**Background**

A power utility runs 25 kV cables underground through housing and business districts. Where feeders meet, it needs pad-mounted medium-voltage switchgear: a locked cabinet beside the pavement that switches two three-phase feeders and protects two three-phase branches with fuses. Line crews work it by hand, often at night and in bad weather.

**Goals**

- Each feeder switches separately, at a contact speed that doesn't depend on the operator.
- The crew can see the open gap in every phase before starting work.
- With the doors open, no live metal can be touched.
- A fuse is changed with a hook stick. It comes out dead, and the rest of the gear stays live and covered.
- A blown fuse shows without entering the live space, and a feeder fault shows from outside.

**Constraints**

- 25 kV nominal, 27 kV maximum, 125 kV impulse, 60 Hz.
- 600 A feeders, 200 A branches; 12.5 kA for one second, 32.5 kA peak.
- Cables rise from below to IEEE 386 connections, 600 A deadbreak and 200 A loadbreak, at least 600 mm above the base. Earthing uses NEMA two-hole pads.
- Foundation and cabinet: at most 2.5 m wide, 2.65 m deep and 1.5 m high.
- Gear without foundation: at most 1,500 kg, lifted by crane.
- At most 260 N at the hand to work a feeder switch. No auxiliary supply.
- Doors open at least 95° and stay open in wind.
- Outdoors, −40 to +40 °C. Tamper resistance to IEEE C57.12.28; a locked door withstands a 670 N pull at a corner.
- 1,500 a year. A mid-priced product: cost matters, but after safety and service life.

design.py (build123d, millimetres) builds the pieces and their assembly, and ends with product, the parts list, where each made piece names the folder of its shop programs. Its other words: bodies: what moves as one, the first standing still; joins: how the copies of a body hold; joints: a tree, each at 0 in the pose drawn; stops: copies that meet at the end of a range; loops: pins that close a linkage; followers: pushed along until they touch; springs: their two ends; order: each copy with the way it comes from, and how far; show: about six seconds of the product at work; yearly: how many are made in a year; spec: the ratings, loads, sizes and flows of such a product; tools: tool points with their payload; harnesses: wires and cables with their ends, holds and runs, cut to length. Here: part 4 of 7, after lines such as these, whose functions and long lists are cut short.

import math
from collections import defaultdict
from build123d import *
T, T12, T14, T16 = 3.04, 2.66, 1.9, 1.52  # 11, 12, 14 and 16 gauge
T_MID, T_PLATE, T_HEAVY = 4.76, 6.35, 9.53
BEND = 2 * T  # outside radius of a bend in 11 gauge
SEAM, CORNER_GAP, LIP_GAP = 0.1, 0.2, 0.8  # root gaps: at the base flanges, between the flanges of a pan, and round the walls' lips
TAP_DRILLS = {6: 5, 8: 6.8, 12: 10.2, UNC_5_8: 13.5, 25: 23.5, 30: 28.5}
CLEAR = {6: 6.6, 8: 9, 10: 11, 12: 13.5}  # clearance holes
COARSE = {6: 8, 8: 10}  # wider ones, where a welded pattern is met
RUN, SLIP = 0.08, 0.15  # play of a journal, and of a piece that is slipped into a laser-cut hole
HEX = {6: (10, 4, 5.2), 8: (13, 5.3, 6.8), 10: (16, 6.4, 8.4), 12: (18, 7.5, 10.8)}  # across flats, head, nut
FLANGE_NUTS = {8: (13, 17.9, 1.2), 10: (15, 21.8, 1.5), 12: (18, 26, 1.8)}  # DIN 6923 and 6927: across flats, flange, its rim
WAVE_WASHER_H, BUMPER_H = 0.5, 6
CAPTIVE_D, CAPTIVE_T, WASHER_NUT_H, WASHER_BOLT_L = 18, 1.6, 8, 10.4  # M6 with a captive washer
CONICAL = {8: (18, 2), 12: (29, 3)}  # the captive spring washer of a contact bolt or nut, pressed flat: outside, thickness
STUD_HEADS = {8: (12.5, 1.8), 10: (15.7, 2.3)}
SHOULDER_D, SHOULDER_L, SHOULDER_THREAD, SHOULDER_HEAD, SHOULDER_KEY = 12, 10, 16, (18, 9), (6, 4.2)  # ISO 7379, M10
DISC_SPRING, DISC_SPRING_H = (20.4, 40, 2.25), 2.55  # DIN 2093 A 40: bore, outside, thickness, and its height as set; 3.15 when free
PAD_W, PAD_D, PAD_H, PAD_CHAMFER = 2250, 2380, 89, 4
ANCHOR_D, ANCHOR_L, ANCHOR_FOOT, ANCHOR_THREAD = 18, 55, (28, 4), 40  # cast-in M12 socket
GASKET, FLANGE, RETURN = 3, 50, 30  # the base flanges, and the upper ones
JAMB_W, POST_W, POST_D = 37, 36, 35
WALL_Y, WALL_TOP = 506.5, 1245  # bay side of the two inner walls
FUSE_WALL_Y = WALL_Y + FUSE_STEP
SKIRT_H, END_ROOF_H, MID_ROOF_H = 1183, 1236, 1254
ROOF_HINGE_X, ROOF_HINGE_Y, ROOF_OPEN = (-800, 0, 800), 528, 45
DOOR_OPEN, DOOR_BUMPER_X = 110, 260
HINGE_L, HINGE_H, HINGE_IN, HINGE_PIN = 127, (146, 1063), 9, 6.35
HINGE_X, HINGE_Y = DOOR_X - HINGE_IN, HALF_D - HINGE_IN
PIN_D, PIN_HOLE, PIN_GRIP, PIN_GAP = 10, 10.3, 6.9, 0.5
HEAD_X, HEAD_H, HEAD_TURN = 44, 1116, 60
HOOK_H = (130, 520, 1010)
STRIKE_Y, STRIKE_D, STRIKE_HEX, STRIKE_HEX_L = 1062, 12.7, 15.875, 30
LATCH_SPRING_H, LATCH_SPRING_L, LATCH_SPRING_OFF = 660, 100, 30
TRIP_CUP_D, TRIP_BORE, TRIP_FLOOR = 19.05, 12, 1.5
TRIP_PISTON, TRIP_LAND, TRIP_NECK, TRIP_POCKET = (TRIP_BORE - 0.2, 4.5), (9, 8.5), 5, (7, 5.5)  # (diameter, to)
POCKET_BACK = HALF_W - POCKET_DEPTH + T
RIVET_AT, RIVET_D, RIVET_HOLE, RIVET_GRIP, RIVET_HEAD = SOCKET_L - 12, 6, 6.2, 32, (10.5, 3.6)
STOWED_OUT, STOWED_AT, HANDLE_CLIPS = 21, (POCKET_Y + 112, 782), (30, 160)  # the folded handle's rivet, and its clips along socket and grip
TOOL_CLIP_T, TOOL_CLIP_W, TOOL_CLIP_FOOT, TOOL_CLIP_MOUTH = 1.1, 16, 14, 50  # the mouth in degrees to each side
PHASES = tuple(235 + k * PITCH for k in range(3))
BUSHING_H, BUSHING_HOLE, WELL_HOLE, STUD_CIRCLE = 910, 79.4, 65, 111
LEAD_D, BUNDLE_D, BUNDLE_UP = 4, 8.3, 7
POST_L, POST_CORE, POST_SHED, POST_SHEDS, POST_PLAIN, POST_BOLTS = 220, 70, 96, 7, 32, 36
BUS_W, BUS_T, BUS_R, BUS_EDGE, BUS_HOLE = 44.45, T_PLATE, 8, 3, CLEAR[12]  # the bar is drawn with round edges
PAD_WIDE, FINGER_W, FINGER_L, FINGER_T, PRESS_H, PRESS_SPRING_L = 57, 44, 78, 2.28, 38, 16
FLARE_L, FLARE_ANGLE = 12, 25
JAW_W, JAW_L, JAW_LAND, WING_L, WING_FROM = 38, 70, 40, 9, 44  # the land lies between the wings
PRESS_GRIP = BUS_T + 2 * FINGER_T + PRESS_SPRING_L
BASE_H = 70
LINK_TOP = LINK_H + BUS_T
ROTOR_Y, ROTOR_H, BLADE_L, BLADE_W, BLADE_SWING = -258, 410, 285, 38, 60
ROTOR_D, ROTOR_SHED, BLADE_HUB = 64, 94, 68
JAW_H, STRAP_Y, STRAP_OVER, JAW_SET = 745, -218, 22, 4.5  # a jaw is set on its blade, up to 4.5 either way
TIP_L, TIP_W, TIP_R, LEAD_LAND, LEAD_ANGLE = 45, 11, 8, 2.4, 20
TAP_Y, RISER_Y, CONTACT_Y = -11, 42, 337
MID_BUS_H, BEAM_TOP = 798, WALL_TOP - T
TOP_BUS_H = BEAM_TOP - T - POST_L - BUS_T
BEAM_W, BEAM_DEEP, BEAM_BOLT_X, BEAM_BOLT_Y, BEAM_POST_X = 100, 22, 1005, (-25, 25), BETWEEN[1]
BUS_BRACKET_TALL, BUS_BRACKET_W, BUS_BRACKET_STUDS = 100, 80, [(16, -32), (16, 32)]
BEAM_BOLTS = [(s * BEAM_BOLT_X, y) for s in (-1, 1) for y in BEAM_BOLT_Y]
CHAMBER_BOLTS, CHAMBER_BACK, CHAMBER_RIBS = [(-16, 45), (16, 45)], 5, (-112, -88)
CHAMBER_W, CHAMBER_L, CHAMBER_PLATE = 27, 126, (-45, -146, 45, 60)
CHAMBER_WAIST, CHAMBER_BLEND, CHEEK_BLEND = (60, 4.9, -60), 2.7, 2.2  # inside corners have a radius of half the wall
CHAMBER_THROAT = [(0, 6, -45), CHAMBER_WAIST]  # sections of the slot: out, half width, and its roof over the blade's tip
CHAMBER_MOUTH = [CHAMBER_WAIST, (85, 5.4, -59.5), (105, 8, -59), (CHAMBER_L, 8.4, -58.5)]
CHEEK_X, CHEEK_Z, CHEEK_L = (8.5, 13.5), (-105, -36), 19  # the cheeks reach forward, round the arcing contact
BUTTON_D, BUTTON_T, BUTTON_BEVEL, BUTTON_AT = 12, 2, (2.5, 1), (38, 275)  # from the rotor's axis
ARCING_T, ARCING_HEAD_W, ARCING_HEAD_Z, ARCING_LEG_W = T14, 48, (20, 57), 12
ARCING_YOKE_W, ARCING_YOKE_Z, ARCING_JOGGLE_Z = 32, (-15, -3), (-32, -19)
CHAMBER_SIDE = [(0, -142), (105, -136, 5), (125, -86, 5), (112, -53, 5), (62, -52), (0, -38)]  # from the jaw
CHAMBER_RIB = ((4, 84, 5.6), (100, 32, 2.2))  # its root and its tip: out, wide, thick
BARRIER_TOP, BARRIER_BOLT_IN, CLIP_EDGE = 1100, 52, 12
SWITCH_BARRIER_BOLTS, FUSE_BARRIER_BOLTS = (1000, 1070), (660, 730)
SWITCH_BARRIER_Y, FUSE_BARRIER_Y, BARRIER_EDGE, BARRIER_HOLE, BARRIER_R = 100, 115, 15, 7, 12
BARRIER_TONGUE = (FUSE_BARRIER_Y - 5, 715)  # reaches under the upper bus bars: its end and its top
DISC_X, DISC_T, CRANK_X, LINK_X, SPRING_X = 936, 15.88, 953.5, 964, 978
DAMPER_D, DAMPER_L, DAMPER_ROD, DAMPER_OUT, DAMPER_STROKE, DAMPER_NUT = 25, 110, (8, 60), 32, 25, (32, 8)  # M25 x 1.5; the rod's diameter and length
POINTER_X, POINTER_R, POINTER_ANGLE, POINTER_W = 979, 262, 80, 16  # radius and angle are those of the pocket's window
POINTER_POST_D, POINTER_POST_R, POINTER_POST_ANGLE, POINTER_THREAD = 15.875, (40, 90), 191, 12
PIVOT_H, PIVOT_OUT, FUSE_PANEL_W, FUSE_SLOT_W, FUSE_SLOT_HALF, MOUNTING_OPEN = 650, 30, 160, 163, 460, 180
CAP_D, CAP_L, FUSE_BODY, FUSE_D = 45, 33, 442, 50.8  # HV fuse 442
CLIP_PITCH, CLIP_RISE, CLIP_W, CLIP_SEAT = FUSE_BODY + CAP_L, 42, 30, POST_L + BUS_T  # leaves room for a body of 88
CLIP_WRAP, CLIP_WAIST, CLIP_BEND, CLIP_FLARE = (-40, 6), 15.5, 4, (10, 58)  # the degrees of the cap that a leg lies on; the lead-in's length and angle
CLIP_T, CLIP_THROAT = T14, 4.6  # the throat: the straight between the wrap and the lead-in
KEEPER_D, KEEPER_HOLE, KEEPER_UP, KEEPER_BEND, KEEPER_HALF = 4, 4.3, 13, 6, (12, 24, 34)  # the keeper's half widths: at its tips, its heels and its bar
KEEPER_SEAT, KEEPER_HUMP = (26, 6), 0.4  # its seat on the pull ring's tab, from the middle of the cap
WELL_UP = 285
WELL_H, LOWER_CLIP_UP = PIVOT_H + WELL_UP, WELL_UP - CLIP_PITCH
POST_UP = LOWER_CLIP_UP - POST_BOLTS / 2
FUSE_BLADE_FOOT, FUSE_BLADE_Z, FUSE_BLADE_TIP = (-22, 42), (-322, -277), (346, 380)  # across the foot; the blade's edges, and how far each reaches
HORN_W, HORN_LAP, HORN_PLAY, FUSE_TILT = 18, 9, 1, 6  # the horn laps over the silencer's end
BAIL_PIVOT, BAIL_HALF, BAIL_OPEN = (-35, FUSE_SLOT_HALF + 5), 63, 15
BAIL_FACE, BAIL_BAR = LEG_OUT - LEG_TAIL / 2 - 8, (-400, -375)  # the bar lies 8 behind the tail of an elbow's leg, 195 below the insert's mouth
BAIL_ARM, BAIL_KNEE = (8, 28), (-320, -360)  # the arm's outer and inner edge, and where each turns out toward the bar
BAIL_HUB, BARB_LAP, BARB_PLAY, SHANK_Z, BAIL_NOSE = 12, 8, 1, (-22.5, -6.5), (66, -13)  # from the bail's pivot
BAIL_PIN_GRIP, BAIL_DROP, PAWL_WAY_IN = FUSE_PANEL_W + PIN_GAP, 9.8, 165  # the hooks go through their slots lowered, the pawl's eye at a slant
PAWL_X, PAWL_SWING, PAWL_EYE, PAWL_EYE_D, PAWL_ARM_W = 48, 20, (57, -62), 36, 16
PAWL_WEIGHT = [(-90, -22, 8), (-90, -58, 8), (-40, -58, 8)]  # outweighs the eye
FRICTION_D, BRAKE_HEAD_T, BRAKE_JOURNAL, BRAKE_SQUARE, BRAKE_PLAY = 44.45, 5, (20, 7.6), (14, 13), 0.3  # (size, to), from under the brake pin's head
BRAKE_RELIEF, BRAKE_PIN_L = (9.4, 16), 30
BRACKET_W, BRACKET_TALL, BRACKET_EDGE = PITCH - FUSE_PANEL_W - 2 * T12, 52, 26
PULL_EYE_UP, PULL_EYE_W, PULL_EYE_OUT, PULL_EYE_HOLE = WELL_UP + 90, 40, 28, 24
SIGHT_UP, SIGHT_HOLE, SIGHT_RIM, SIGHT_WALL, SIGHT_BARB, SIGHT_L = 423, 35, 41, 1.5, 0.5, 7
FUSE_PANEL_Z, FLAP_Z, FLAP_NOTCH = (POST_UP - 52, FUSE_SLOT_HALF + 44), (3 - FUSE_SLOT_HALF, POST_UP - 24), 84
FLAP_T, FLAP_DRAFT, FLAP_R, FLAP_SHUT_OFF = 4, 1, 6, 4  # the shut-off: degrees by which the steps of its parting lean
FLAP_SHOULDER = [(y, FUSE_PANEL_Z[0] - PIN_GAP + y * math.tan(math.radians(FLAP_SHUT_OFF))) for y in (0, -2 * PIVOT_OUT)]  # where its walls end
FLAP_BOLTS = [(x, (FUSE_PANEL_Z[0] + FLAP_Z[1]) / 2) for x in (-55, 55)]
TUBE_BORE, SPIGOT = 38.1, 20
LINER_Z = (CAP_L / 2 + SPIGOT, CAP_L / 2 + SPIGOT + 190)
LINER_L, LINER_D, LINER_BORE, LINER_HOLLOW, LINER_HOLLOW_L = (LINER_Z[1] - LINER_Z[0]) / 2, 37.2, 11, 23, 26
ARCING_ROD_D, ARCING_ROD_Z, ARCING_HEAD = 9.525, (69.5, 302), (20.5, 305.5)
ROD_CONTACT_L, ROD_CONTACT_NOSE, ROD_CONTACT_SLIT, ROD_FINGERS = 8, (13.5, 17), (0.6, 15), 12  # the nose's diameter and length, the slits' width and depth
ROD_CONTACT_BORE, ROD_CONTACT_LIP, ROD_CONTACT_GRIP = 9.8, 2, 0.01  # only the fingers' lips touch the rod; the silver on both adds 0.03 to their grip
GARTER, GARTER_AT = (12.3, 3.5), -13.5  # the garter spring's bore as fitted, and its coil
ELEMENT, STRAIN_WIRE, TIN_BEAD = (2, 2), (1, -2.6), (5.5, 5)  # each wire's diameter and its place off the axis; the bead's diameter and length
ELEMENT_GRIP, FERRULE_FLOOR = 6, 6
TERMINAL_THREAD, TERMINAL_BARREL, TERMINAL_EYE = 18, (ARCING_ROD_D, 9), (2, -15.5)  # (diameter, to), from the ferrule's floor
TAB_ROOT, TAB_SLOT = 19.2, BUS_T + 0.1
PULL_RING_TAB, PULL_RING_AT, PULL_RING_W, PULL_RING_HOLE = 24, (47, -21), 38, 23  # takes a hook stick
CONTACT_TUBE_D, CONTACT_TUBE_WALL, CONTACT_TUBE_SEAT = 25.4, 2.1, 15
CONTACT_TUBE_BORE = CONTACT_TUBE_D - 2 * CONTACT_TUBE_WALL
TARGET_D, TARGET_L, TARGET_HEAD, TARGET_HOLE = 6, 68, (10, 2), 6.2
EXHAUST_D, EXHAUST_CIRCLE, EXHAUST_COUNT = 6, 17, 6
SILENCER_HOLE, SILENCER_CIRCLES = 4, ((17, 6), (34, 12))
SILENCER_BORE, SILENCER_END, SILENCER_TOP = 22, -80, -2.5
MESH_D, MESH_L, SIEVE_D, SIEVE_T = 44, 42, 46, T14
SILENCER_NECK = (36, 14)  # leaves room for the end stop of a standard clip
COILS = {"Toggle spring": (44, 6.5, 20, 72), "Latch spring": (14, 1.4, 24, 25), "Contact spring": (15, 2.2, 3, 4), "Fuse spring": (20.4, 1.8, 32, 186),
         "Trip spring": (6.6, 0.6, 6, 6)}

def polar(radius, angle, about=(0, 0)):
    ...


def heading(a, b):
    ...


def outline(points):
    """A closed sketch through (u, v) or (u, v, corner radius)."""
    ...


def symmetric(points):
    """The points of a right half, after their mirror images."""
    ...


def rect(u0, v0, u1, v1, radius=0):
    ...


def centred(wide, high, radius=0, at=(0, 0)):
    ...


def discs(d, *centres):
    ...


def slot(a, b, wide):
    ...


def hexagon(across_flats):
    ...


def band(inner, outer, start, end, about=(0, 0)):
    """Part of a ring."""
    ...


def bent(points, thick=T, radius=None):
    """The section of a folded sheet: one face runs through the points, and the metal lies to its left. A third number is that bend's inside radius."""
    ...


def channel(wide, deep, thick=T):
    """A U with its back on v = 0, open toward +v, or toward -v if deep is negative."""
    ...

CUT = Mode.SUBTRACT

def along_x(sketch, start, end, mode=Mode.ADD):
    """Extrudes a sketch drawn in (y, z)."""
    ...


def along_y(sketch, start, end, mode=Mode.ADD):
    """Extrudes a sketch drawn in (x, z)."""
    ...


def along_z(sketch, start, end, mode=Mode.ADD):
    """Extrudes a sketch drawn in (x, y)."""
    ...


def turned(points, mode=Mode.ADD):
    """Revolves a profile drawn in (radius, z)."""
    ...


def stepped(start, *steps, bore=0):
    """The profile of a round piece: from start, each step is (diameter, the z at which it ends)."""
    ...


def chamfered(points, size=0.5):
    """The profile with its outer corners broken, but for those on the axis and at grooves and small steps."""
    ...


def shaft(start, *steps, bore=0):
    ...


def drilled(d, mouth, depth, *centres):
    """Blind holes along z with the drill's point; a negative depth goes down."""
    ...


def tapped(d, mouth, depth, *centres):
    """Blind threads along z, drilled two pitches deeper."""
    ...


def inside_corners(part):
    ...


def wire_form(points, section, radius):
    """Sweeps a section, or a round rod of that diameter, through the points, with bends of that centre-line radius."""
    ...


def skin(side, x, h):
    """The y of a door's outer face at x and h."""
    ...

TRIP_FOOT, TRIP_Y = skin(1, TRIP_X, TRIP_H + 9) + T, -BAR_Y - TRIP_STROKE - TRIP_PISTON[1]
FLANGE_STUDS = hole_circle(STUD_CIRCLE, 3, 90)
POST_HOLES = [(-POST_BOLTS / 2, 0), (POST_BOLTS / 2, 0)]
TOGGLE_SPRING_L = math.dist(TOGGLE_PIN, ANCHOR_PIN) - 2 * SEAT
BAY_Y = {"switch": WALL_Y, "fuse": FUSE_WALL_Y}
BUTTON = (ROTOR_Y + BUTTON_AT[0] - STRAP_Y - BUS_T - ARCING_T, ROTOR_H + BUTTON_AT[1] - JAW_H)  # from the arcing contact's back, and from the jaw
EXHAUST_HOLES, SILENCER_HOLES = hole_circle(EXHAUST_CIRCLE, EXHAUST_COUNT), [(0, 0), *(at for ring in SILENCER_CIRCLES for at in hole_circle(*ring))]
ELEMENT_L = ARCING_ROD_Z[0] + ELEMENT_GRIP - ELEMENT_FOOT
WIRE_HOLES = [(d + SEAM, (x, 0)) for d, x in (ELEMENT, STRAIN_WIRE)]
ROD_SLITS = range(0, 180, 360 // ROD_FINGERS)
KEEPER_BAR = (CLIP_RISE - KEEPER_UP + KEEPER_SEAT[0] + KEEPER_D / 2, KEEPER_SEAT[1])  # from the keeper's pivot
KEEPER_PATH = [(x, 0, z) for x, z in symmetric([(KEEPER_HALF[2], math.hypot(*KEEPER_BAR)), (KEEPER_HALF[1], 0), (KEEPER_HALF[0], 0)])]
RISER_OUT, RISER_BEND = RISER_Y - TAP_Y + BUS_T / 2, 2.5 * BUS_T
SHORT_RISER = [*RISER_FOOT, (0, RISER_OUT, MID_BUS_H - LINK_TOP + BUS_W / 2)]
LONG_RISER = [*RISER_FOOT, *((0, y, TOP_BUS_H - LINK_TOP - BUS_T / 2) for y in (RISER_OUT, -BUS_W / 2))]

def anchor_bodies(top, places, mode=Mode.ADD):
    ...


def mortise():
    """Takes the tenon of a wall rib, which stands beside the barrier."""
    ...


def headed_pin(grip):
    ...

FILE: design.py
def make_pointer_post():
    with BuildPart() as post:
        shaft(0, (POINTER_POST_D, POINTER_X - DISC_X))
        tapped(6, POINTER_X - DISC_X, -POINTER_THREAD)
    return post.part


# ======== Contacts and bus
def make_contact_finger():
    """One of a greased pair, whose flared ends find a blade that is 3 off, and which leans with it at 100 N/mm a finger; the blade's middle is x = 0."""
    flare = [(BUS_T / 2 + FLARE_L * math.tan(math.radians(FLARE_ANGLE)), FINGER_L), (BUS_T / 2, FINGER_L - FLARE_L)]
    with BuildPart() as finger:
        along_y(bent([*flare, (BUS_T / 2, 0), (PAD_WIDE / 2, 0)], FINGER_T), -FINGER_W / 2, FINGER_W / 2)
        fillet(finger.edges().filter_by(Plane.XZ).group_by(Axis.Z)[-1], 5)
        along_z(discs(CLEAR[8], POST_HOLES[1]), 0, FINGER_T, CUT)
        along_x(discs(PIN_HOLE, (0, PRESS_H)), 0, PAD_WIDE, CUT)
    return finger.part


def make_jaw_finger():
    """The blade swings in from the side, so the side edges are flared: a pair finds a blade that is 3.5 off. The blade's middle is x = 0."""
    half, face = JAW_W / 2, BUS_T / 2
    root = (face, JAW_LAND / 2)
    tip = polar(WING_L, 90 - LEAD_ANGLE, root)
    with BuildPart() as finger:
        along_y(bent([(face, JAW_L), (face, 0), (PAD_WIDE / 2, 0)], FINGER_T), -half, half)
        along_z(bent([tip, root, *((x, -y) for x, y in (root, tip))], FINGER_T), WING_FROM, JAW_L)
        along_z(discs(CLEAR[8], POST_HOLES[1]), 0, FINGER_T, CUT)
        along_x(discs(PIN_HOLE, (0, PRESS_H)), 0, PAD_WIDE, CUT)
    return finger.part


def make_contact_pin():
    """Its length sets the force of the spring that draws a pair of fingers onto the blade: 130 N, of which about 80 N reach each face."""
    return headed_pin(PRESS_GRIP)


def make_jaw_strap():
    """Its slot takes up what lies between the bushing on the wall and the rotor on the floor."""
    up, run = BUSHING_H - JAW_H, JAW_SET - (BUS_HOLE - 12) / 2
    with BuildPart() as strap:
        along_x(bent([(ROTOR_Y - STRAP_Y - JAW_W / 2, 0), (BUS_T, 0), (BUS_T, up + STRAP_OVER)], BUS_T, BUS_R), -PAD_WIDE / 2, PAD_WIDE / 2)
        fillet(strap.edges().filter_by(Axis.Y).group_by(Axis.Z)[-1], BUS_R)
        along_z(discs(CLEAR[8], *[(x, ROTOR_Y - STRAP_Y) for x, _ in POST_HOLES]), 0, BUS_T, CUT)
        along_y([slot((-run, up), (run, up), BUS_HOLE)] + discs(6, *CHAMBER_BOLTS), 0, BUS_T, CUT)  # M6 for the arc chamber
    return strap.part


def drafted(half, long):
    """A wedge in plan that narrows along +y by one degree a side."""
    tip = half - long * math.tan(math.radians(1))
    return outline([(-half, 0), (half, 0), (tip, long), (-tip, long)])


def chamber_slot(sections):
    below = CHAMBER_PLATE[1] - CHAMBER_BACK
    with BuildPart(mode=Mode.PRIVATE) as room:
        loft([Pos(Y=y) * Plane.XZ.location * outline(symmetric([(half, roof, CHAMBER_BLEND), (half, below)])) for y, half, roof in sections], ruled=True)
    return room.part


def make_arc_chamber(slotted=True):
    """The arc strikes between its cheeks, and the blade draws it into the slot, whose walls give off gas. The mouth vents toward the back, and leads the blade in."""
    below = CHAMBER_PLATE[1] - CHAMBER_BACK
    with BuildPart() as chamber:
        along_x(outline(CHAMBER_SIDE), -CHAMBER_W, CHAMBER_W)
        along_z(drafted(CHAMBER_W / 2, CHAMBER_L), below, 0, Mode.INTERSECT)
        extrude(Plane.XZ.location * rect(*CHAMBER_PLATE, 10), CHAMBER_BACK, dir=(0, 1, 0), taper=2)
        for s in (-1, 1):
            cheek = centred(CHEEK_X[1] - CHEEK_X[0], CHEEK_Z[1] - CHEEK_Z[0], 2, (s * sum(CHEEK_X) / 2, sum(CHEEK_Z) / 2))
            extrude(Plane.XZ.location * cheek, CHEEK_L, dir=(0, -1, 0), taper=1.5)
        fillet(inside_corners(chamber.part).group_by(Axis.Y)[0], CHEEK_BLEND)
        for z in CHAMBER_RIBS:  # ribs, which lengthen the creepage
            loft([Pos(0, y, z) * Plane.XZ.location * centred(wide, thick) for y, wide, thick in CHAMBER_RIB], ruled=True)
        fillet(inside_corners(chamber.part), CHAMBER_BLEND)
        if slotted:
            add(chamber_slot(CHAMBER_THROAT + CHAMBER_MOUTH[1:]), mode=CUT)
            along_y(discs(CLEAR[6], *CHAMBER_BOLTS), 0, CHAMBER_BACK, CUT)
    return chamber.part


def make_arcing_contact():
    """Is clamped between the jaw strap and the chamber; its web, 24 wide, takes the blade's blow at under 150 MPa.
    Its sprung legs keep the current for 20 mm after the blade has left the fingers. Its back is y = 0."""
    t, (y, z), leg, yoke = ARCING_T, BUTTON, ARCING_LEG_W / 2, ARCING_YOKE_W / 2
    half, web = BUS_T / 2 + BUTTON_T + t, yoke - 2 * t - CORNER_GAP
    head = [(web, ARCING_YOKE_Z[1]), (web, 0, 2), *((ARCING_HEAD_W / 2, up, 5) for up in ARCING_HEAD_Z)]
    joggle = [(half, z), (half, ARCING_JOGGLE_Z[0]), (yoke, ARCING_JOGGLE_Z[1]), (yoke, ARCING_YOKE_Z[0])]
    with BuildPart() as contact:
        along_y(bent(joggle, t), y - leg, y + leg)
        along_x(discs(ARCING_LEG_W, BUTTON), half - t, half)
        mirror(about=Plane.YZ)
        along_z(channel(ARCING_YOKE_W, y - leg, t), *ARCING_YOKE_Z)
        along_y(outline(symmetric(head)), -t, 0)
        along_y(discs(CLEAR[6], *CHAMBER_BOLTS), -t, 0, CUT)
    return contact.part


def make_arcing_button():
    r, (run, drop) = BUTTON_D / 2, BUTTON_BEVEL
    with BuildPart() as button:
        turned([(0, 0), (r, 0), (r, BUTTON_T - drop), (r - run, BUTTON_T), (0, BUTTON_T)])
    return button.part


def make_phase_link():
    """Joins a switch's hinge contact to the fuse contact behind it."""
    a, b, half = ROTOR_Y - TAP_Y, CONTACT_Y - TAP_Y, FINGER_W / 2 + 4
    pad, bar = PAD_WIDE / 2, BUS_W / 2
    edge = [(pad, a - half, 4), (pad, a + half, 10), (bar, a + half + 15, 10), (bar, b - half - 15, 10), (pad, b - half, 10), (pad, b + half, 4)]
    with BuildPart() as link:
        along_z(outline(symmetric(edge)), 0, BUS_T)
        along_z(discs(BUS_HOLE) + discs(CLEAR[8], *[(x, y) for x, _ in POST_HOLES for y in (a, b)]), 0, BUS_T, CUT)
    return link.part


def riser(points):
    """Round-edged bar, bent flatwise; the points lie on its middle line."""
    wire_form(points, centred(BUS_W, BUS_T, BUS_EDGE), RISER_BEND)


def make_short_riser():
    with BuildPart() as bar:
        riser(SHORT_RISER)
        along_z(discs(BUS_HOLE), 0, BUS_T, CUT)
        along_y(discs(BUS_HOLE, (0, MID_BUS_H - LINK_TOP)), 0, RISER_OUT + BUS_T, CUT)
    return bar.part


def make_long_riser():
    with BuildPart() as bar:
        riser(LONG_RISER)
        along_z(discs(BUS_HOLE), 0, TOP_BUS_H - LINK_TOP, CUT)
    return bar.part


def bus_bar(phase, posts):
    with BuildPart() as bar:
        along_x(centred(BUS_W, BUS_T, BUS_EDGE, (0, BUS_T / 2)), -PHASES[phase] - BUS_W / 2, PHASES[phase] + BUS_W / 2)
        along_z(discs(BUS_HOLE, (-PHASES[phase], 0), (PHASES[phase], 0)), 0, BUS_T, CUT)
        for post in posts:
            along_z(discs(CLEAR[8], *[(post + x, 0) for x, _ in POST_HOLES]), 0, BUS_T, CUT)
    return bar.part


def make_inner_bus_bar():
    return bus_bar(0, [])


def make_middle_bus_bar():
    return bus_bar(1, [0])


def make_outer_bus_bar():
    return bus_bar(2, [-BEAM_POST_X, BEAM_POST_X])


def make_bus_beam():
    with BuildPart() as beam:
        along_x(channel(BEAM_W, -BEAM_DEEP), -BEAM_BOLT_X - 15, BEAM_BOLT_X + 15)
        along_z(discs(COARSE[8], *BEAM_BOLTS) + discs(CLEAR[8], *[(s * BEAM_POST_X + x, 0) for s in (-1, 1) for x, _ in POST_HOLES]), -T, 0, CUT)
    return beam.part

MID_POST_Y = RISER_Y + 2 * BUS_T + POST_L


def make_bus_bracket():
    """A channel on edge: one flange is bolted to the fuse wall, and the other carries the middle bar's post."""
    half, reach = BUS_BRACKET_W / 2, FUSE_WALL_Y - T - MID_POST_Y
    with BuildPart() as bracket:
        along_z(bent([(-half, 0), (half + T_MID, 0), (half + T_MID, reach), (-half, reach)], T_MID), -BUS_BRACKET_TALL / 2, BUS_BRACKET_TALL / 2)
        along_y(discs(CLEAR[8], *POST_HOLES), 0, T_MID, CUT)
        along_y(discs(CLEAR[8], *BUS_BRACKET_STUDS), reach - T_MID, reach, CUT)
    return bracket.part


def barrier(end, inner_edge, bolts):
    """A switch barrier's slot for the rotor opens toward the front, away from the contacts."""
    bolt_y = BARRIER_BOLT_IN - BAY_Y[end]
    edge = [(bolt_y - BARRIER_EDGE, BARRIER_TOP), (bolt_y - BARRIER_EDGE, BASE_H), *inner_edge]
    with BuildPart() as plate:
        along_z(outline([(*corner, BARRIER_R) for corner in edge]), -T_MID / 2, T_MID / 2)
        along_z(discs(BARRIER_HOLE, *[(bolt_y, h) for h in bolts]), -T_MID, T_MID, CUT)
        if end == "switch":
            along_z(slot((-WALL_Y, ROTOR_H), (ROTOR_Y, ROTOR_H), ROTOR_D + 8), -T_MID, T_MID, CUT)
    return plate.part


def make_switch_barrier():
    """Its tongue runs between the links and risers, up to the fuse barrier."""
    tip, top = BARRIER_TONGUE
    return barrier("switch", [(tip, BASE_H), (tip, top), (-SWITCH_BARRIER_Y, top), (-SWITCH_BARRIER_Y, BARRIER_TOP)], SWITCH_BARRIER_BOLTS)


def make_inner_barrier():
    """Has no tongue, because the inner bus bar crosses behind it."""
    return barrier("switch", [(-SWITCH_BARRIER_Y, h) for h in (BASE_H, BARRIER_TOP)], SWITCH_BARRIER_BOLTS)


def make_fuse_barrier():
    return barrier("fuse", [(-FUSE_BARRIER_Y, h) for h in (BASE_H, BARRIER_TOP)], FUSE_BARRIER_BOLTS)


def make_barrier_clip():
    reach, half = BARRIER_BOLT_IN - T, (SWITCH_BARRIER_BOLTS[1] - SWITCH_BARRIER_BOLTS[0]) / 2
    with BuildPart() as clip:
        along_z(bent([(0, reach + CLIP_EDGE), (0, 0), (RETURN, 0)], T_PLATE, T_HEAVY), -half - BARRIER_EDGE, half + BARRIER_EDGE)
        along_x(discs(6, (reach, -half), (reach, half)), 0, T_PLATE, CUT)  # M6
    return clip.part


# ======== Fuse mountings: the panel's inner face is y = 0, the pivot's height z = 0
def make_fuse_panel():
    """Its flanges shut the wall's opening when it is turned over. The ends of its slots are the stops of the bail and the pawl."""
    (y, z), (low, top), half = BAIL_PIVOT, FUSE_PANEL_Z, FUSE_PANEL_W / 2 - BEND - CORNER_GAP

    def crossing(angle, off, face):
        """Where an edge that points this way, and passes so far above the pivot, meets a face of the web."""
        return z + off / math.cos(math.radians(angle)) + (face - y) * math.tan(math.radians(angle))

    arm, wide = heading((0, 0), PAWL_EYE), PAWL_ARM_W / 2
    hooks = [rect(s * (BAIL_HALF - T_MID - PIN_GAP), crossing(-BAIL_OPEN, SHANK_Z[0], 0), s * (BAIL_HALF + PIN_GAP), z + SHANK_Z[1]) for s in (-1, 1)]
    pawl = rect(PAWL_X - PIN_GAP, crossing(arm, -wide, 0), PAWL_X + T_MID + PIN_GAP, crossing(arm + PAWL_SWING, wide, -T))
    with BuildPart() as panel:
        along_z(channel(FUSE_PANEL_W, -2 * PIVOT_OUT), low, top - BEND)
        along_x(bent([(0, z), (0, top), (-2 * PIVOT_OUT, top)]), -half, half)
        along_y(discs(WELL_HOLE, (0, WELL_UP)) + discs(SIGHT_HOLE, (0, SIGHT_UP)) + discs(CLEAR[8], *[(0, POST_UP + x) for x, _ in POST_HOLES]), -T, 0, CUT)
        along_y(discs(10, *[(u, WELL_UP + v) for u, v in FLANGE_STUDS]) + discs(6, *FLAP_BOLTS) + [*hooks, pawl], -T, 0, CUT)  # M6 for the flap
        for d, reach in ((SHOULDER_D, (-FUSE_PANEL_W, 0)), (BRAKE_JOURNAL[0], (0, FUSE_PANEL_W))):
            along_x(discs(d + SLIP, (-PIVOT_OUT, 0)) + discs(PIN_HOLE, BAIL_PIVOT), *reach, CUT)
    return panel.part


def flap_block(inset):
    """The room inside the flap's outer face, or inside its walls; it widens toward the rim."""
    back, rim, end, top, half = FLAP_T - inset, -2 * PIVOT_OUT, FLAP_Z[0] + inset, FLAP_Z[1], FUSE_PANEL_W / 2 - inset
    draft = (back - rim) * math.tan(math.radians(FLAP_DRAFT))
    with BuildPart(mode=Mode.PRIVATE) as room:
        along_z(outline(symmetric([(half - draft, back), (half, rim)])), end, top)
        along_x(outline([(back, top), (back, end + draft), (rim, end), (rim, top)]), -half, half, Mode.INTERSECT)
        fillet([edge for edge in room.edges() if edge.center().Y > rim + FLAP_T and edge.center().Z < top - FLAP_T], FLAP_R - inset)
    return room.part


def make_panel_flap():
    """Insulating, because this end of the panel swings past the live contact. Its walls carry on the panel's flanges."""
    with BuildPart() as flap:
        add(flap_block(0))
        add(flap_block(FLAP_T), mode=CUT)
        along_x(outline([(0, FLAP_Z[1]), *FLAP_SHOULDER, (-2 * PIVOT_OUT, FLAP_Z[1])]), -FUSE_PANEL_W, FUSE_PANEL_W, CUT)
        along_y(discs(FLAP_NOTCH, (0, POST_UP)) + discs(BARRIER_HOLE, *FLAP_BOLTS), 0, FLAP_T, CUT)
    return flap.part


def make_sight_plug():
    """Shows the target of a blown fuse while the mounting is shut."""
    r = SIGHT_HOLE / 2
    barb = [(r - SEAM, -T - SEAM), (r + SIGHT_BARB, -T - SEAM), (r - SIGHT_BARB, -SIGHT_L)]
    with BuildPart() as plug:
        turned([(0, SIGHT_WALL), (SIGHT_RIM / 2, SIGHT_WALL, 1), (SIGHT_RIM / 2, 0), (r - SEAM, 0), *barb, (r - SIGHT_WALL, -SIGHT_L), (r - SIGHT_WALL, 0), (0, 0)])
        for turn in (0, 90):
            along_z(Rot(Z=turn) * centred(SIGHT_RIM, 2 * SIGHT_WALL), -SIGHT_L, 0, CUT)
    return plug.part


def make_pull_eye():
    """The hook stick turns the mounting over by it."""
    half = PULL_EYE_W / 2
    with BuildPart() as eye:
        along_z(outline(symmetric([(half, 0), (half, PULL_EYE_OUT + half, half - 2)])), -T_MID / 2, T_MID / 2)
        along_z(discs(PULL_EYE_HOLE, (0, PULL_EYE_OUT)), -T_MID, T_MID, CUT)
    return eye.part


def make_pivot_bracket():
    """One leg keys a mounting's brake pin; the other carries the shoulder screw on which the next mounting floats, 2.6 either way. It is left bare, so that the pivots earth the panels."""
    square = BRAKE_SQUARE[0] + BRAKE_PLAY
    with BuildPart() as bracket:
        along_z(channel(BRACKET_W, -PIVOT_OUT - BRACKET_EDGE), -BRACKET_TALL / 2, BRACKET_TALL / 2)
        along_x(centred(square, square, at=(-PIVOT_OUT, 0)), -BRACKET_W, 0, CUT)
        along_x(discs(PIN_HOLE, (-PIVOT_OUT, 0)), 0, BRACKET_W, CUT)
        along_y(mortise(), -T, 0, CUT)
    return bracket.part


def make_brake_pin():
    """Its square slides in the bracket, so that neither head, spring nor nut turns with the panel, and the nut takes up the sheets' tolerances and wear."""
    (journal, shoulder), (square, end) = BRAKE_JOURNAL, BRAKE_SQUARE
    with BuildPart() as pin:
        turned(stepped(0, (journal, end)))
        shaft(-BRAKE_HEAD_T, (FRICTION_D, 0), BRAKE_RELIEF, (12, BRAKE_PIN_L))  # M12
        along_z(discs(FRICTION_D)[0] - centred(square, square), shoulder, end, CUT)
    return pin.part


def make_friction_washer():
    """The disc spring squeezes the panel's flange between two of them. The nut is set until they brake with 28 N m, which takes 5600 N at a friction of 0.15;
    the mounting's weight turns with 20 N m."""
    return make_ring(BRAKE_JOURNAL[0] + SLIP, FRICTION_D, T12)


def make_bail_pin():
    return headed_pin(BAIL_PIN_GRIP)


def barb(face, way):
    """The tooth of a hook that points this way from the bail's pivot, and catches behind the wall, whose far side is at face."""
    throat, tip = face + way * BARB_PLAY - BAIL_PIVOT[0], FUSE_SLOT_HALF + BARB_LAP - BAIL_PIVOT[1]
    return [(throat + way * 2, tip), (throat, tip), (throat, SHANK_Z[1])]


def make_interlock_bail():
    """Its weight latches its hooks behind the wall, and a pull on its bar frees them; an elbow on the well is in the bar's way. Its pivot is the x axis.
    The arms pass the well close to the panel, behind the insert's earthed collar, and so keep off its insulating nose."""
    face, (low, high), hub, (outer, inner), fold = -BAIL_FACE - BAIL_PIVOT[0], BAIL_BAR, BAIL_HUB, BAIL_ARM, 3 * T_MID
    hook = [(inner, SHANK_Z[0], 2), (BAIL_NOSE[0], SHANK_Z[0], 3), (*BAIL_NOSE, 3), *barb(T, 1), (hub, SHANK_Z[1])]
    head = [(hub, hub, 10), (-hub, hub, 10), (-hub, -hub, 10), (outer, -4 * hub, 20)]
    arm = outline([(face + fold, low), (inner, BAIL_KNEE[1], 20), *hook, *head, (outer, BAIL_KNEE[0], 20), (face + fold, high)])
    with BuildPart() as bail:
        along_z(Pos(0, face) * channel(2 * BAIL_HALF, fold, T_MID), low, high)
        for x in (-BAIL_HALF, BAIL_HALF - T_MID):
            along_x(arm, x, x + T_MID)
        along_x(discs(PIN_HOLE), -BAIL_HALF, BAIL_HALF, CUT)
    return bail.part


def make_service_pawl():
    """With the mounting turned over, its weight latches it behind the wall; the hook stick frees it by its eye, and draws the mounting back. Its pivot is the z axis."""
    with BuildPart() as pawl:
        along_z(outline([(0, SHANK_Z[1]), *reversed(barb(-2 * PIVOT_OUT - T, -1)), *PAWL_WEIGHT, (0, -BAIL_HUB + 2)]), 0, T_MID)
        along_z(slot((0, 0), PAWL_EYE, PAWL_ARM_W), 0, T_MID)
        along_z(discs(2 * BAIL_HUB) + discs(PAWL_EYE_D, PAWL_EYE), 0, T_MID)
        along_z(discs(PIN_HOLE) + discs(PULL_EYE_HOLE, PAWL_EYE), 0, T_MID, CUT)
    return pawl.part


def make_fuse_blade():
    """Is bolted on the post under the lower clip, and reaches past the fuse's end to the live fingers. Its horn keeps that end in its clip."""
    (left, right), (low, high), top, root = FUSE_BLADE_FOOT, FUSE_BLADE_Z, LOWER_CLIP_UP + CLIP_W / 2, CLIP_SEAT + 2 * BUS_R
    neck, knee = BUS_T / 2 + BUS_R + 2, POST_UP - POST_BOLTS
    throat, crest = CLIP_SEAT + CLIP_RISE + FUSE_D / 2 + HORN_PLAY, LOWER_CLIP_UP + SILENCER_END + HORN_LAP
    horn = [(throat + HORN_W + HORN_LAP, high, BUS_R), (throat + HORN_W, crest, BUS_R), (throat, crest, 2), (throat, high, 3)]
    with BuildPart() as blade:
        along_z(bent([(-BUS_T / 2, root), (-BUS_T / 2, POST_L), (neck, POST_L)], BUS_T, BUS_R), low, high)
        along_y(outline([(neck, low), (right, low, BUS_R), (right, top, BUS_R), (left, top, BUS_R), (left, knee, BUS_R), (neck, high + BUS_R)]), POST_L, CLIP_SEAT)
        along_x(outline([(root, low), (FUSE_BLADE_TIP[0], low, 5), (FUSE_BLADE_TIP[1], high, 5), *horn, (root, high)]), -BUS_T / 2, BUS_T / 2)
        along_y(discs(CLEAR[8], *[(0, POST_UP + x) for x, _ in POST_HOLES]), POST_L, CLIP_SEAT, CUT)
    return blade.part


def make_fuse_clip():
    """Grips a 45 mm cap that lies along y, with 170 N a leg. The holes in its waist take the keeper."""
    low, high = CLIP_WRAP
    half = math.radians(high - low) / 2
    wrap = polar((CAP_D / 2 + CLIP_T) / math.cos(half), (low + high) / 2, (0, CLIP_RISE))
    throat = polar((CAP_D / 2 + CLIP_T) * math.tan(half) + CLIP_THROAT, high + 90, wrap)
    knee = wrap[1] - (wrap[0] - CLIP_WAIST) * math.tan(math.radians(low + 90))
    leg = [(CLIP_WAIST, 0, CLIP_BEND), (CLIP_WAIST, knee, CLIP_BEND), (*wrap, CAP_D / 2), (*throat, CLIP_BEND), (*polar(*CLIP_FLARE, throat), 0)]
    with BuildPart() as clip:
        along_y(bent(symmetric(leg), CLIP_T), -CLIP_W / 2, CLIP_W / 2)
        along_z(discs(CLEAR[8]), 0, CLIP_T, CUT)
        along_x(discs(KEEPER_HOLE, (0, KEEPER_UP)), -CAP_D, CAP_D, CUT)
    return clip.part


def make_fuse_keeper():
    """A bail of spring wire on the upper clip. It swings over the cap's end and snaps into a seat on the pull ring's tab, where it bears the 300 N
    with which a fault throws that cap toward the clip's mouth."""
    with BuildPart() as keeper:
        wire_form(KEEPER_PATH, KEEPER_D, KEEPER_BEND)
    return keeper.part


# ======== Power fuse: the lower cap's middle is z = 0
def make_fuse_tube():
    return make_ring(TUBE_BORE, FUSE_D, FUSE_BODY)


def ferrule():
    shaft(-CAP_L / 2, (CAP_D, CAP_L / 2), (TUBE_BORE - 1.1, CAP_L / 2 + 2), (TUBE_BORE - 0.1, LINER_Z[0]))


def make_lower_ferrule():
    with BuildPart() as cap:
        ferrule()
        turned(stepped(-CAP_L / 2, (30, 0), (TAP_DRILLS[30], LINER_Z[0] - FERRULE_FLOOR)), CUT)  # M30 x 1.5
        along_z(discs(CLEAR[6]) + discs(EXHAUST_D, *EXHAUST_HOLES), 0, LINER_Z[0], CUT)
    return cap.part


def make_upper_ferrule():
    with BuildPart() as cap:
        ferrule()
        along_z(rect(-TAB_SLOT / 2, TAB_ROOT, TAB_SLOT / 2, CAP_D), -CAP_L / 2, CAP_L / 2, CUT)
        along_z(discs(CONTACT_TUBE_D + 0.1), LINER_Z[0] - CONTACT_TUBE_SEAT, LINER_Z[0], CUT)
        along_z(discs(TARGET_HOLE), -CAP_L / 2, LINER_Z[0], CUT)
    return cap.part


def make_fuse_liner():
    """One of two cakes of melamine, whose gas quenches the arc; it strikes in the hollow of the lower one, and the upper one's takes the rod contact."""
    outer, bore, hollow = LINER_D / 2, LINER_BORE / 2, LINER_HOLLOW / 2
    with BuildPart() as liner:
        turned([(hollow, 0), (outer, 0), (outer, LINER_L), (bore, LINER_L), (bore, LINER_HOLLOW_L), (hollow, LINER_HOLLOW_L)])
    return liner.part


def make_fuse_target():
    """The freed arcing rod drives it out of the ferrule, as far as its head."""
    with BuildPart() as target:
        shaft(0, TARGET_HEAD, (TARGET_D, TARGET_L))
    return target.part


def make_contact_tube():
    return make_ring(CONTACT_TUBE_BORE, CONTACT_TUBE_D, CLIP_PITCH - LINER_Z[0] + CONTACT_TUBE_SEAT - LINER_Z[1])


def make_rod_contact(slit=True):
    """Twelve greased fingers pass the current from the sliding rod to the contact tube. With the garter spring each presses with 8 N,
    so that the fuse spring beats their drag to the end of its stroke, and drops 0.16 V at 12.5 kA."""
    (nose, long), (wide, deep), (seat, cord) = ROD_CONTACT_NOSE, ROD_CONTACT_SLIT, GARTER
    steps = [(nose, GARTER_AT - cord / 2), (seat, GARTER_AT + cord / 2), (nose, 0), (CONTACT_TUBE_BORE - 0.25, ROD_CONTACT_L)]
    with BuildPart() as contact:
        turned(chamfered(stepped(-long, *steps, bore=ARCING_ROD_D - ROD_CONTACT_GRIP), 0.3))
        along_z(discs(ROD_CONTACT_BORE), ROD_CONTACT_LIP - long, ROD_CONTACT_L, CUT)
        for angle in ROD_SLITS if slit else ():
            along_z(Rot(Z=angle) * centred(2 * nose, wide), -long, deep - long, CUT)
    return contact.part


def make_arcing_rod():
    with BuildPart() as rod:
        shaft(ARCING_ROD_Z[0], (ARCING_ROD_D, ARCING_ROD_Z[1]), ARCING_HEAD)
        for d, at in WIRE_HOLES:
            drilled(d, ARCING_ROD_Z[0], ELEMENT_GRIP, at)
    return rod.part


def make_fuse_element():
    """Runs at 56 C with 200 A. With 480 A its middle reaches 275 C in 600 s, where the molten tin bead eats through it; the rod stays under 200 C."""
    return make_ring(0, ELEMENT[0], ELEMENT_L)


def make_strain_wire():
    """Holds the spring's 96 N at 122 MPa, so that the silver beside it goes slack as it warms. It takes the current when the element parts, and melts at once."""
    return make_ring(0, STRAIN_WIRE[0], ELEMENT_L)


def make_element_terminal():
    """Its barrel is crimped on the element and the strain wire on the bench. A wire in its eye draws it through the lower ferrule against the spring, and a nut holds it there."""
    with BuildPart() as terminal:
        turned(stepped(-TERMINAL_THREAD, (6, -2), (4.4, 0), TERMINAL_BARREL))  # M6
        chamfer(terminal.edges().sort_by(Axis.Z)[0], 0.5)
        for d, at in WIRE_HOLES:
            drilled(d, TERMINAL_BARREL[1], -ELEMENT_GRIP, at)
        along_x(discs(TERMINAL_EYE[0], (0, TERMINAL_EYE[1])), -6, 6, CUT)
    return terminal.part


def make_silencer():
    """Screws into the lower ferrule; the copper mesh in it cools and muffles the arc's exhaust."""
    with BuildPart() as silencer:
        shaft(SILENCER_END, (FUSE_D, -CAP_L / 2 - SILENCER_NECK[1]), (SILENCER_NECK[0], -CAP_L / 2), (27.8, 3.5 - CAP_L / 2), (30, SILENCER_TOP))  # M30 x 1.5
        turned(stepped(SILENCER_END, (SIEVE_D, SILENCER_END + SIEVE_T), (MESH_D, SILENCER_END + SIEVE_T + MESH_L), (SILENCER_BORE, 0)), CUT)
    return silencer.part


def make_silencer_sieve():
    with BuildPart() as sieve:
        along_z(discs(SIEVE_D - SLIP), 0, SIEVE_T)
        along_z(discs(SILENCER_HOLE, *SILENCER_HOLES), 0, SIEVE_T, CUT)
    return sieve.part


def make_pull_ring():
    """Its tab has a seat for the keeper, behind a hump."""
    half, (u, v), r, (seat, up) = PULL_RING_TAB / 2, PULL_RING_AT, PULL_RING_W / 2, KEEPER_SEAT
    pivot, bar, neck = (KEEPER_UP - CLIP_RISE, 0), (seat + KEEPER_D / 2, up), up - KEEPER_D / 2 - PIN_GAP
    crest = math.hypot(*KEEPER_BAR) - KEEPER_D / 2 + KEEPER_HUMP
    eye = [(u - r, -half), (u - r, v - r, 16), (u + r, v - r, 16), (u + r, neck, 16), (u - r, neck), (u - r, half)]
    with BuildPart() as ring:
        along_z(outline([(TAB_ROOT, half), (TAB_ROOT, -half), *eye]), -BUS_T / 2, BUS_T / 2)
        along_z(band(crest, crest + PULL_RING_TAB, heading(pivot, bar), 45, pivot), -BUS_T, BUS_T, CUT)
        along_z(discs(PULL_RING_HOLE, PULL_RING_AT) + discs(KEEPER_D, bar), -BUS_T, BUS_T, CUT)
    return ring.part


# ======== Coil springs, as fitted
def coil(name, fitted):
    outer, wire = COILS[name][:2]
    return make_ring(outer - 2 * wire, outer, fitted)


def make_toggle_spring():
    return coil("Toggle spring", TOGGLE_SPRING_L)


def make_latch_spring():
    return coil("Latch spring", LATCH_SPRING_L)


def make_trip_spring():
    return coil("Trip spring", TRIP_Y + TRIP_POCKET[1] - TRIP_FOOT - TRIP_FLOOR)


def make_contact_spring():
    return coil("Contact spring", PRESS_SPRING_L)


def make_fuse_spring():
    return coil("Fuse spring", ARCING_ROD_Z[1] - LINER_Z[1] - ROD_CONTACT_L)


# ======== Standard parts
def make_bolt(d, long):
    with BuildPart() as bolt:
        along_z(hexagon(HEX[d][0]), 0, HEX[d][1])
        along_z(discs(d), -long, 0)
    return bolt.part


def make_nut(d, collar=0):
    with BuildPart() as nut:
        along_z(hexagon(HEX[d][0]), 0, HEX[d][2])
        along_z(discs(0.9 * HEX[d][0]), 0, HEX[d][2] + collar)
        along_z(discs(d), 0, HEX[d][2] + collar, CUT)
    return nut.part


def make_damper_nut():
    with BuildPart() as nut:
        along_z(hexagon(DAMPER_NUT[0]), 0, DAMPER_NUT[1])
        along_z(discs(DAMPER_D), 0, DAMPER_NUT[1], CUT)
    return nut.part


def make_flange_nut(d):
    flats, flange, rim = FLANGE_NUTS[d]
    with BuildPart() as nut:
        along_z(hexagon(flats), 0, d)
        along_z(discs(flange), 0, rim)
        along_z(discs(d), 0, d, CUT)
    return nut.part


def make_washer_bolt():
    with BuildPart() as bolt:
        turned(stepped(-WASHER_BOLT_L, (6, 0), (CAPTIVE_D, CAPTIVE_T)))
        along_z(hexagon(HEX[6][0]), CAPTIVE_T, CAPTIVE_T + HEX[6][1])
    return bolt.part


def make_washer_nut():
    with BuildPart() as nut:
        along_z(discs(CAPTIVE_D), 0, CAPTIVE_T)
        along_z(hexagon(HEX[6][0]), CAPTIVE_T, WASHER_NUT_H)
        along_z(discs(6), 0, WASHER_NUT_H, CUT)
    return nut.part


def make_contact_bolt(d, long):
    outer, thick = CONICAL[d]
    with BuildPart() as bolt:
        turned(stepped(thick - long, (d, 0), (outer, thick)))
        along_z(hexagon(HEX[d][0]), thick, thick + HEX[d][1])
    return bolt.part


def make_contact_nut(d):
    outer, thick = CONICAL[d]
    with BuildPart() as nut:
        along_z(discs(outer), 0, thick)
        along_z(hexagon(HEX[d][0]), thick, thick + HEX[d][2])
        along_z(discs(d), 0, thick + HEX[d][2], CUT)
    return nut.part


def make_shoulder_screw():
    (flats, deep), high = SHOULDER_KEY, SHOULDER_HEAD[1]
    with BuildPart() as screw:
        turned(stepped(-SHOULDER_L - SHOULDER_THREAD, (10, -SHOULDER_L), (SHOULDER_D, 0), SHOULDER_HEAD))
        along_z(hexagon(flats), high - deep, high, CUT)
    return screw.part


def make_disc_spring():
    """As set, two thirds flat."""
    (bore, outer, thick), high = DISC_SPRING, DISC_SPRING_H
    with BuildPart() as spring:
        turned([(outer / 2, 0), (outer / 2, thick), (bore / 2, high), (bore / 2, high - thick)])
    return spring.part


def make_ring(bore, outer, long):
    with BuildPart() as ring:
        turned(stepped(0, (outer, long), bore=bore))
    return ring.part


def make_torus(bore, cord):
    with BuildPart() as ring:
        Torus((bore + cord) / 2, cord / 2)
    return ring.part


def make_circlip(groove, outer, thick):
    with BuildPart() as clip:
        along_z(band(groove / 2, outer / 2, 20, 340), 0, thick)
    return clip.part


def make_bumper():
    with BuildPart() as bumper:
        turned([(0, 0), (8, 0), (6.7, -BUMPER_H), (0, -BUMPER_H)])
    return bumper.part


def make_anchor():
    with BuildPart() as anchor:
        anchor_bodies(0, [(0, 0)])
        along_z(discs(12), -ANCHOR_THREAD, 0, CUT)
    return anchor.part


def make_headed_stud(d, long):
    head_d, head_h = STUD_HEADS[d]
    with BuildPart() as stud:
        turned(stepped(-head_h, (head_d, 0), (d, long)))
    return stud.part


def make_cable_clip():
    with BuildPart() as clip:
        along_z(centred(28, 28, 3), 0, 1.5)
        along_y(outline([(-6, 0), (6, 0), (6, BUNDLE_UP + 6, 6), (-6, BUNDLE_UP + 6, 6)]), -5, 5)
        along_y(discs(BUNDLE_D, (0, BUNDLE_UP)), -5, 5, CUT)
    return clip.part


def make_handle_rivet():
    wide, high = RIVET_HEAD
    head = [(RIVET_D / 2, 0), (wide / 2, 0), (wide / 3, high, 4.5), (0, high)]
    with BuildPart() as rivet:
        turned([(r, -RIVET_GRIP - z, *blend) for r, z, *blend in reversed(head)] + head)
    return rivet.part


def make_tool_clip(d):
    """Two spring legs on a foot; the tool is the z axis."""
    half, r, side = TOOL_CLIP_W / 2, d / 2, TOOL_CLIP_FOOT / 2
    with BuildPart() as clip:
        along_z(band(r, r + TOOL_CLIP_T, TOOL_CLIP_MOUTH, 360 - TOOL_CLIP_MOUTH), -half, half)
        along_z(rect(-STOWED_OUT, -side, 0, side), -half, half)
        along_z(discs(d) + [rect(TOOL_CLIP_T - STOWED_OUT, TOOL_CLIP_T - side, 0, side - TOOL_CLIP_T)], -half, half, CUT)
    return clip.part


# ======== Where each copy stands, what joins it, and the order of work
UP, DOWN, RIGHT, LEFT, BACK, FRONT = (0, 0, 1), (0, 0, -1), (1, 0, 0), (-1, 0, 0), (0, 1, 0), (0, -1, 0)
PLACES, BODIES = defaultdict(list), defaultdict(list, cabinet=[])
JOINS, JOINTS, STOPS, LOOPS, FOLLOWERS, SPRINGS, HARNESSES, ORDER = [], [], [], [], [], [], [], []


def aim(origin, z, x=None):
    """The place at origin that turns a piece's z and x axes these ways."""
    return Location(Plane(origin, x or (BACK if abs(Vector(z).X) > 0.5 else RIGHT), z))


def upright(origin, z):
    """The place that turns a piece's z axis this level way, with its y axis up."""
    return aim(origin, z, tuple(Vector(UP).cross(Vector(z))))


def slanted(angle):
    """The way in the y-z plane at this angle from +y."""
    return (0, *polar(1, angle))


def on_door(side, x, h, inside=False):
    """The place on the sloping face of a door, with z away from the sheet and y up."""
    y = skin(side, x, h)
    out = Vector(skin(side, x + 1, h) - y, -1, skin(side, x, h + 1) - y) * (-1 if inside else 1)
    return upright((x, y + T * inside, h), tuple(out))


class Bench:
    """A frame in which copies are put together, with the body they belong to and the steps so far."""

    def __init__(self, frame, body, steps, name=None):
        self.frame, self.body, self.steps, self.name = frame, body, steps, name

    def point(self, p):
        return [round(v, 3) for v in (self.frame * Pos(*p)).position]

    def way(self, v, at=Location()):
        return [round(c, 6) for c in (self.frame * at * Pos(*v)).position - (self.frame * at).position]

    def within(self, frame=Location(), body=None):
        return Bench(self.frame * frame, body or self.body, self.steps)

    def aside(self, name, frame=Location(), body=None):
        return Bench(self.frame * frame, body or self.body, [], name)

    def put(self, piece, at, way=None, travel=40, then=(), body=None, **joins):
        """One step: one copy or a list of them, which come from way, or along their own z; then: further moves outward. joins: weld=copy and the like."""
        places, names = at if isinstance(at, list) else [at], []
        for place in places:
            PLACES[piece].append(self.frame * place)
            names.append(f"{piece}-{len(PLACES[piece])}")
        BODIES[body or self.body] += names
        JOINS.extend([name, other, how] for name in names for how, others in joins.items() for other in (others if isinstance(others, list) else [others]))
        self.steps.append({"put": list(names), **self.route(self.way(way) if way else self.way(UP, places[0]), travel, then)})
        return names if isinstance(at, list) else names[0]

    def route(self, way, travel, then):
        return {"path": [[c * travel for c in way], *map(self.way, then)]} if then else {"from": way, "travel": travel}

    def turn(self, at, axis, angle):
        """What the last step puts ends its way in by turning."""
        self.steps[-1]["turn"] = {"at": self.point(at), "axis": self.way(axis), "angle": angle}

    def studs(self, piece, places, sheet, then=()):
        """Studs, pressed through an 11 gauge sheet so that they stand on these places."""
        # They are clinched: the hole has the stud's size, and the sheet flows into the stud's undercut
        backward = tuple((places[0] * Pos(Z=-1)).position - places[0].position)
        self.put(piece, [at * Pos(Z=-T) for at in places], backward, 45, then, press=sheet)

    def mount(self, group, way, travel, then=()):
        self.steps += [{"group": group.name, "steps": group.steps}, {"put": ["@" + group.name], **self.route(self.way(way), travel, then)}]

    def fasten(self, places, piece, travel=40, then=()):
        """A bolt or a nut on each of these places."""
        return self.put(piece, places, travel=travel, then=then)

    def clevis(self, at, body=None, then=()):
        pin = self.put("Clevis pin", at, travel=11, then=then, body=body)
        self.put("E-clip", at * Pos(Z=-PIN_GRIP) * Rot(X=180), travel=6, body=body, snap=pin)
        return pin

    def joint(self, name, kind, on, moves, at, axis, span=None, **more):
        JOINTS.append({"name": name, "type": kind, "on": on, "moves": moves, "at": self.point(at), "axis": self.way(axis), **({"range": span} if span else {}), **more})

    def loop(self, between, at, axis, along=None):
        LOOPS.append({"between": between, "at": self.point(at), "axis": self.way(axis), **({"type": "slot", "along": self.way(along)} if along else {})})


def stop(joint, at, *between):
    STOPS.append({"joint": joint, "at": at, "between": list(between)})


CABINET = Bench(Pos(Z=PAD_H), "cabinet", ORDER)
ENDS = {"switch": CABINET, "fuse": CABINET.within(Rot(Z=180))}
SIDES = {1: "right", -1: "left"}
STRIKES = [aim((POST_W / 2, -STRIKE_Y, h), RIGHT) for h in HOOK_H]
FIXED = {}  # copies of the shell that later work refers to
FUSE_BAYS_OPEN = {"fuse latch": HEAD_TURN, "fuse active door": DOOR_OPEN, "fuse catch": 90, "fuse passive door": DOOR_OPEN}


def door_hinge(side, h):
    return aim((side * HINGE_X, -HINGE_Y, h), (0, 0, -side), (-side, 0, 0))


def roof_hinge(x):
    return aim((x, -ROOF_HINGE_Y, END_ROOF_H - HINGE_IN), RIGHT, FRONT)


def flange_studs(at):
    return [at * Pos(*p) for p in FLANGE_STUDS]


def stowed_handle(s):
    """The places of the folded handle's socket and grip."""
    knuckle = (s * (POCKET_BACK + STOWED_OUT), *STOWED_AT)
    return aim(knuckle, UP, RIGHT) * Pos(Z=-RIVET_AT), aim(knuckle, FRONT, RIGHT)
